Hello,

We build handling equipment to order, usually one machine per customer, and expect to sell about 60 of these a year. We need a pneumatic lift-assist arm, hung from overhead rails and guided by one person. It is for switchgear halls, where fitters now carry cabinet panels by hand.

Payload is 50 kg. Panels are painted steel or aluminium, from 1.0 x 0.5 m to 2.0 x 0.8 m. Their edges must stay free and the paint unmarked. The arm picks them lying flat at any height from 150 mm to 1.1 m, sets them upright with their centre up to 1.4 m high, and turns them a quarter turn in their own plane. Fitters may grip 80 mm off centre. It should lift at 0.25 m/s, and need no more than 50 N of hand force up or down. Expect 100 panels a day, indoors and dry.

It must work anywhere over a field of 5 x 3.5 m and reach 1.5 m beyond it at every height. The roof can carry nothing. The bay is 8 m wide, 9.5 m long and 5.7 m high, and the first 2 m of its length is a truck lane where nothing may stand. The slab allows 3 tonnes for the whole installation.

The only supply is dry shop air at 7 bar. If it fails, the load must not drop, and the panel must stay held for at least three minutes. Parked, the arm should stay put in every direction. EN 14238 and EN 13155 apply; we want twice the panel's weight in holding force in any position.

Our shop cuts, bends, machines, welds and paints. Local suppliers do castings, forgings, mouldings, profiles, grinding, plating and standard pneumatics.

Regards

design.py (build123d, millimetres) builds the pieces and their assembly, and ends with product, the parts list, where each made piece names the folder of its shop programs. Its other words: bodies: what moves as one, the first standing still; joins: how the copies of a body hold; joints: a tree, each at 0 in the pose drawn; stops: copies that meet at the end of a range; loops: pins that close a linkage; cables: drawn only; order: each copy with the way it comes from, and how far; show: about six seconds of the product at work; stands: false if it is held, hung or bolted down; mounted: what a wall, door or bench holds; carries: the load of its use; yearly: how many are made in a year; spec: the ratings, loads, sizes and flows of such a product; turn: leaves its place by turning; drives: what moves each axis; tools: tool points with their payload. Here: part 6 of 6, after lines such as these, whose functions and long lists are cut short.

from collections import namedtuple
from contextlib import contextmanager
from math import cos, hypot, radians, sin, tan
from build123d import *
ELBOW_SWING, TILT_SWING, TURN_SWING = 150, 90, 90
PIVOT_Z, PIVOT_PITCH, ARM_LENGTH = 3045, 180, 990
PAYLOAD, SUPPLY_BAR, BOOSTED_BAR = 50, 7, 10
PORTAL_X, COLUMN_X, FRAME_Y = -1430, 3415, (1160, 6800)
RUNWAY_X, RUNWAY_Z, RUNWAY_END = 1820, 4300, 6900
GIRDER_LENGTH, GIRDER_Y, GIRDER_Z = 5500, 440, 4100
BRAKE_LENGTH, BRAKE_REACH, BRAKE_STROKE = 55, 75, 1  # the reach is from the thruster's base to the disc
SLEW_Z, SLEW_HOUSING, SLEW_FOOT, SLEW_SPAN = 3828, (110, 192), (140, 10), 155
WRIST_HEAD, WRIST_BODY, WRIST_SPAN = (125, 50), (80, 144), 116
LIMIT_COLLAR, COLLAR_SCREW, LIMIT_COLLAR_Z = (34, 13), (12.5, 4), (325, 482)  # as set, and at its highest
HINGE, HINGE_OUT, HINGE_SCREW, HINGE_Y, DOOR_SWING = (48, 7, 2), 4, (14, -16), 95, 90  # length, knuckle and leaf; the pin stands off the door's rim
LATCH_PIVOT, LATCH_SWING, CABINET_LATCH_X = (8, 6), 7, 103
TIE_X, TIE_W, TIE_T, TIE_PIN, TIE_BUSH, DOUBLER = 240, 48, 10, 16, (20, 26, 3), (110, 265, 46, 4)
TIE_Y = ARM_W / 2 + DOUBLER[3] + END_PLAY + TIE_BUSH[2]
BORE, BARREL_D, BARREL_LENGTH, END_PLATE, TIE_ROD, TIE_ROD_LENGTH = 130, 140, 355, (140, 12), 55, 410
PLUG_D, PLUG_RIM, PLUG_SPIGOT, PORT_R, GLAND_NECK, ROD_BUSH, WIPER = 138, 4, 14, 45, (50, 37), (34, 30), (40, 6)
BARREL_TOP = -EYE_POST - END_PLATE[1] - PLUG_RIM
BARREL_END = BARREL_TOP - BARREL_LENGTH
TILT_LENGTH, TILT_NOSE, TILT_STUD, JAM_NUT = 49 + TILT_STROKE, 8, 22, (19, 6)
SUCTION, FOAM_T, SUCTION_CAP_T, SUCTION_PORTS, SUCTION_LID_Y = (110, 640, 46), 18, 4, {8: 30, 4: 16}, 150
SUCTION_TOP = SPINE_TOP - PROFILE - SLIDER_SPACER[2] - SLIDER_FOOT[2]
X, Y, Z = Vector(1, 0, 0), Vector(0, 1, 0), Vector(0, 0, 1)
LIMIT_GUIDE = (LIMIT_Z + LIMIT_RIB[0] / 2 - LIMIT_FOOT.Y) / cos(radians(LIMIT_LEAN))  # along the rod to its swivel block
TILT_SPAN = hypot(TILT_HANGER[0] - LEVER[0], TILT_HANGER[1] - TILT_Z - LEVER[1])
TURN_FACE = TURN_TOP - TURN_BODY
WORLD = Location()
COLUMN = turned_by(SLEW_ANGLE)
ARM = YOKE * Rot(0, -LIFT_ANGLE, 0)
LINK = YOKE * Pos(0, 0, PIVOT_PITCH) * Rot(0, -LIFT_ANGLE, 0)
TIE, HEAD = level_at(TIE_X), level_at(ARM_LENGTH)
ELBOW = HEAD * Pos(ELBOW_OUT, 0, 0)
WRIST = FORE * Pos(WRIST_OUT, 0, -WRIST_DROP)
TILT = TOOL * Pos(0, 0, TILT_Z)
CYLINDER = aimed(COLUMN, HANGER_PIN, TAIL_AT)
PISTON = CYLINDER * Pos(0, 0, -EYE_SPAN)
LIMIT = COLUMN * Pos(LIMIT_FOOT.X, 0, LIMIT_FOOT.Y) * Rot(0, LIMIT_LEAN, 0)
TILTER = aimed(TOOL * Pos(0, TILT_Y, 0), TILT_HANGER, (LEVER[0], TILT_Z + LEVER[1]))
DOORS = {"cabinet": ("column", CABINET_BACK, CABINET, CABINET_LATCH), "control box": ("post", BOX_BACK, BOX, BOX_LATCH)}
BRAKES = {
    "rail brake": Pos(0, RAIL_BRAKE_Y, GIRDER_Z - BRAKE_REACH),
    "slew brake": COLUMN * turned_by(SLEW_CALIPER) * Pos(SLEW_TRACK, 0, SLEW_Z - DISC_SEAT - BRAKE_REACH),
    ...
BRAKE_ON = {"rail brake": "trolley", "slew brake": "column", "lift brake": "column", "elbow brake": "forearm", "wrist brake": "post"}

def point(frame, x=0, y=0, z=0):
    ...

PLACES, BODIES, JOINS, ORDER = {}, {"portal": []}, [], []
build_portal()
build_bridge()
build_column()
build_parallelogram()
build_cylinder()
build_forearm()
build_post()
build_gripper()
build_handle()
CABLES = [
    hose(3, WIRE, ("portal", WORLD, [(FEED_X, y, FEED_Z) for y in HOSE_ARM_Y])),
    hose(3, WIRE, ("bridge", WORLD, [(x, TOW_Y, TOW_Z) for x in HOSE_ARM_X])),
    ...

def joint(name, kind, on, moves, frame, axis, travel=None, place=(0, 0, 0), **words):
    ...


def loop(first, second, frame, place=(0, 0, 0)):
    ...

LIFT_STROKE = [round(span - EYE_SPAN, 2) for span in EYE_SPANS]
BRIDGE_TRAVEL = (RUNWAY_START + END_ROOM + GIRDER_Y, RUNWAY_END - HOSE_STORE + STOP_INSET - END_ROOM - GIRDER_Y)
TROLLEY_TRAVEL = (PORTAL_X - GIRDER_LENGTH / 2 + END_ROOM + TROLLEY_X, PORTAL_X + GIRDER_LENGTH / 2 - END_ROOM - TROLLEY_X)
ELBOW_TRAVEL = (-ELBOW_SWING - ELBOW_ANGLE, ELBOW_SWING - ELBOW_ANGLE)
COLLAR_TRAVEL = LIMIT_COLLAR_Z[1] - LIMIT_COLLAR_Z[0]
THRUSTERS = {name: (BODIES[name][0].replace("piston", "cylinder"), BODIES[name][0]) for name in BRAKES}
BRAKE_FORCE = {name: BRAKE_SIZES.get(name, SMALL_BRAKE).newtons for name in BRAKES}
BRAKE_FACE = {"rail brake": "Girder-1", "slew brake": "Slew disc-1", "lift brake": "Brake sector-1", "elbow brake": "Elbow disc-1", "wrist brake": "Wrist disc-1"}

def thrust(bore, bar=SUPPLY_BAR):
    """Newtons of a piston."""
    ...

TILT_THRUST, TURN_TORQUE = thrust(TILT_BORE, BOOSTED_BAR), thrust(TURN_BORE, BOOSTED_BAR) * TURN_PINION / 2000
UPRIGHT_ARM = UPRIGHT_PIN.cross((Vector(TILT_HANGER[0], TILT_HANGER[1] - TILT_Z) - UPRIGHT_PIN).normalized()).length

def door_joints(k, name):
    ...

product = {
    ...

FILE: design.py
    "joints": [
        joint("bridge", "slide", "portal", "bridge", WORLD, Y, BRIDGE_TRAVEL, (PORTAL_X + RUNWAY_X, 0, RUNWAY_Z)),
        joint("trolley", "slide", "bridge", "trolley", WORLD, X, TROLLEY_TRAVEL, (0, -GIRDER_Y, GIRDER_Z)),
        joint("slew", "hinge", "trolley", "column", COLUMN, Z, place=(0, 0, SLEW_Z + SLEW_SPAN / 2), after={"trolley": PORTAL_X}),
        joint("shoulder", "hinge", "column", "lower arm", ARM, -Y),  # the lift cylinder's stroke ends this and the other hinges of its loops, 38 degrees under level and 36 over it
        joint("upper pivot", "hinge", "column", "upper link", LINK, -Y),
        joint("head pivot", "hinge", "lower arm", "head", HEAD, -Y),
        joint("far tie", "hinge", "lower arm", "far tie link", TIE, -Y, place=(0, -TIE_Y - TIE_T / 2, 0)),
        joint("near tie", "hinge", "lower arm", "near tie link", TIE, -Y, place=(0, TIE_Y + TIE_T / 2, 0)),
        joint("cylinder pivot", "hinge", "column", "cylinder", CYLINDER, Y),
        joint("lift", "slide", "cylinder", "piston", CYLINDER, -Z, LIFT_STROKE, (0, 0, BARREL_END), after={"limit collar": COLLAR_TRAVEL}),
        joint("limit pivot", "hinge", "column", "limit block", LIMIT, Y, place=(0, 0, LIMIT_GUIDE)),
        joint("limit slide", "slide", "limit block", "limit rod", LIMIT, Z, place=(0, 0, LIMIT_GUIDE)),
        joint("limit collar", "slide", "limit rod", "limit collar", LIMIT, Z, (0, COLLAR_TRAVEL), (0, 0, LIMIT_COLLAR_Z[0]), holds_by=["Limit collar-1", "Limit rod-1"], comes_out=True),
        joint("elbow", "hinge", "head", "forearm", ELBOW, Z, ELBOW_TRAVEL),
        joint("wrist", "hinge", "forearm", "post", WRIST, Z, place=(0, 0, -WRIST_BODY[1] / 2)),
        joint("tilt", "hinge", "post", "cradle", TILT, Y, (0, TILT_SWING)),
        joint("tilt cylinder pivot", "hinge", "post", "tilt cylinder", TILTER, Y),
        joint("tilt stroke", "slide", "tilt cylinder", "tilt piston", TILTER, -Z, place=(0, 0, -TILT_LENGTH)),
        joint("turn", "hinge", "cradle", "gripper", TILT, Z, (0, TURN_SWING), (0, 0, TURN_FACE)),
        *[joint(name, "slide", BRAKE_ON[name], name, frame, Z, (0, BRAKE_STROKE), (0, 0, BRAKE_LENGTH / 2)) for name, frame in BRAKES.items()],  # up to the disc, which then floats on to the fixed pad
        *[hinge for k, name in enumerate(DOORS, 1) for hinge in door_joints(k, name)],
    ],
    "loops": [
        loop("upper link", "head", HEAD, (0, 0, PIVOT_PITCH)),
        loop("upper link", "far tie link", TIE, (0, -TIE_Y - TIE_T / 2, PIVOT_PITCH)),
        loop("upper link", "near tie link", TIE, (0, TIE_Y + TIE_T / 2, PIVOT_PITCH)),
        loop("piston", "lower arm", PISTON),
        loop("tilt piston", "cradle", TILTER, (0, 0, -TILT_SPAN)),
        loop("limit rod", "upper link", LIMIT),
    ],
    "stops": [
        {"joint": "bridge", "at": BRIDGE_TRAVEL[0], "between": ["Bridge carriage-4", "Rail buffer-3"]},
        {"joint": "bridge", "at": BRIDGE_TRAVEL[1], "between": ["Bridge carriage-1", "Rail buffer-4"]},
        {"joint": "trolley", "at": TROLLEY_TRAVEL[0], "between": ["Trolley carriage-2", "Rail buffer-5"]},
        {"joint": "trolley", "at": TROLLEY_TRAVEL[1], "between": ["Eye carriage-2", "Rail buffer-6"]},
        *[{"joint": "elbow", "at": end, "between": ["Elbow buffer-1", "Elbow stop pin-1"]} for end in ELBOW_TRAVEL],
        {"joint": "lift", "at": LIFT_STROKE[0], "between": ["Piston-1", "Head buffer-1"]},
        {"joint": "lift", "at": LIFT_STROKE[1], "between": ["Rod buffer-1", "Cylinder gland-1"]},
        {"joint": "tilt", "at": 0, "between": ["Cradle cheek-1", "Bolt M8x30-1"]},
        *[{"joint": f"{name} door", "at": DOOR_SWING, "between": [f"Door leaf-{2 * k}", f"Box leaf-{2 * k}"]} for k, name in enumerate(DOORS, 1)],
        *[{"joint": f"{name} latch", "at": LATCH_SWING, "between": [f"Latch lever-{k}", f"Toggle latch-{k}"]} for k, name in enumerate(DOORS, 1)],
        *[{"joint": name, "at": 0, "between": [piston, cylinder]} for name, (cylinder, piston) in THRUSTERS.items()],
        *[{"joint": name, "at": BRAKE_STROKE, "between": [BODIES[name][1], face]} for name, face in BRAKE_FACE.items()],
    ],
    "drives": [
        {"joint": "lift", "by": ["Barrel-1", "Piston-1"], "rated": thrust(BORE), "peak": thrust(BORE), "speed": 55, "brake": True},  # what the recoil hoses pass at full load beside the ejector: 0.28 m/s at the tool
        {"joint": "tilt", "by": ["Tilt cylinder-1", "Tilt piston-1"], "rated": round(0.9 * TILT_THRUST * UPRIGHT_ARM / 1000), "peak": round(TILT_THRUST * UPRIGHT_ARM / 1000), "speed": 30},  # upright, where the load asks most; two thirds of it when level
        {"joint": "turn", "by": ["Turn cylinder-1", "Turn flange-1"], "rated": round(0.8 * TURN_TORQUE), "peak": round(TURN_TORQUE), "speed": 45},
        *[{"joint": name, "by": list(parts), "rated": BRAKE_FORCE[name], "peak": BRAKE_FORCE[name], "speed": 50} for name, parts in THRUSTERS.items()],
    ],
    "tools": [{"on": "Suction foam-1", "at": point(TILT, 0, 0, SUCTION_TOP - SUCTION[2] - FOAM_T), "payload_kg": PAYLOAD}],
    "cables": CABLES,
    "order": ORDER,
    "show": [
        {"move": {"trolley": -900, "bridge": 500, "slew": 35, "elbow": 50, "wrist": -60}, "seconds": 1.5},
        {"move": {"lift": -50}, "seconds": 1},
        {"move": {"lift": 75, "tilt": 90}, "seconds": 1.5},
        {"move": {"trolley": -2200, "bridge": 1500, "slew": 130, "elbow": -70, "wrist": 40, "turn": 90}, "seconds": 2},
        {"move": {"trolley": 0, "bridge": 0, "slew": 0, "elbow": 0, "wrist": 0, "lift": 0, "tilt": 0, "turn": 0}, "seconds": 2},
    ],
    "stands": False,
    "mounted": [f"Column foot-{k}" for k in range(1, 5)],
    "carries": [{"on": ["Suction bar-1", "Suction bar-2"], "newtons": round(PAYLOAD * 9.81)}],
    "spec": {
        "grams": 2450000,
        "loads": [{"in": "Barrel-1", "bar": SUPPLY_BAR}],
        "flows": [{"of": "air", "bar": SUPPLY_BAR, "in": point(CYLINDER, 0, -PORT_R, BARREL_TOP + PLUG_RIM), "out": point(CYLINDER, 0, 0, BARREL_TOP - PLUG_SPIGOT - 10), "bore": 5}],
    },
}
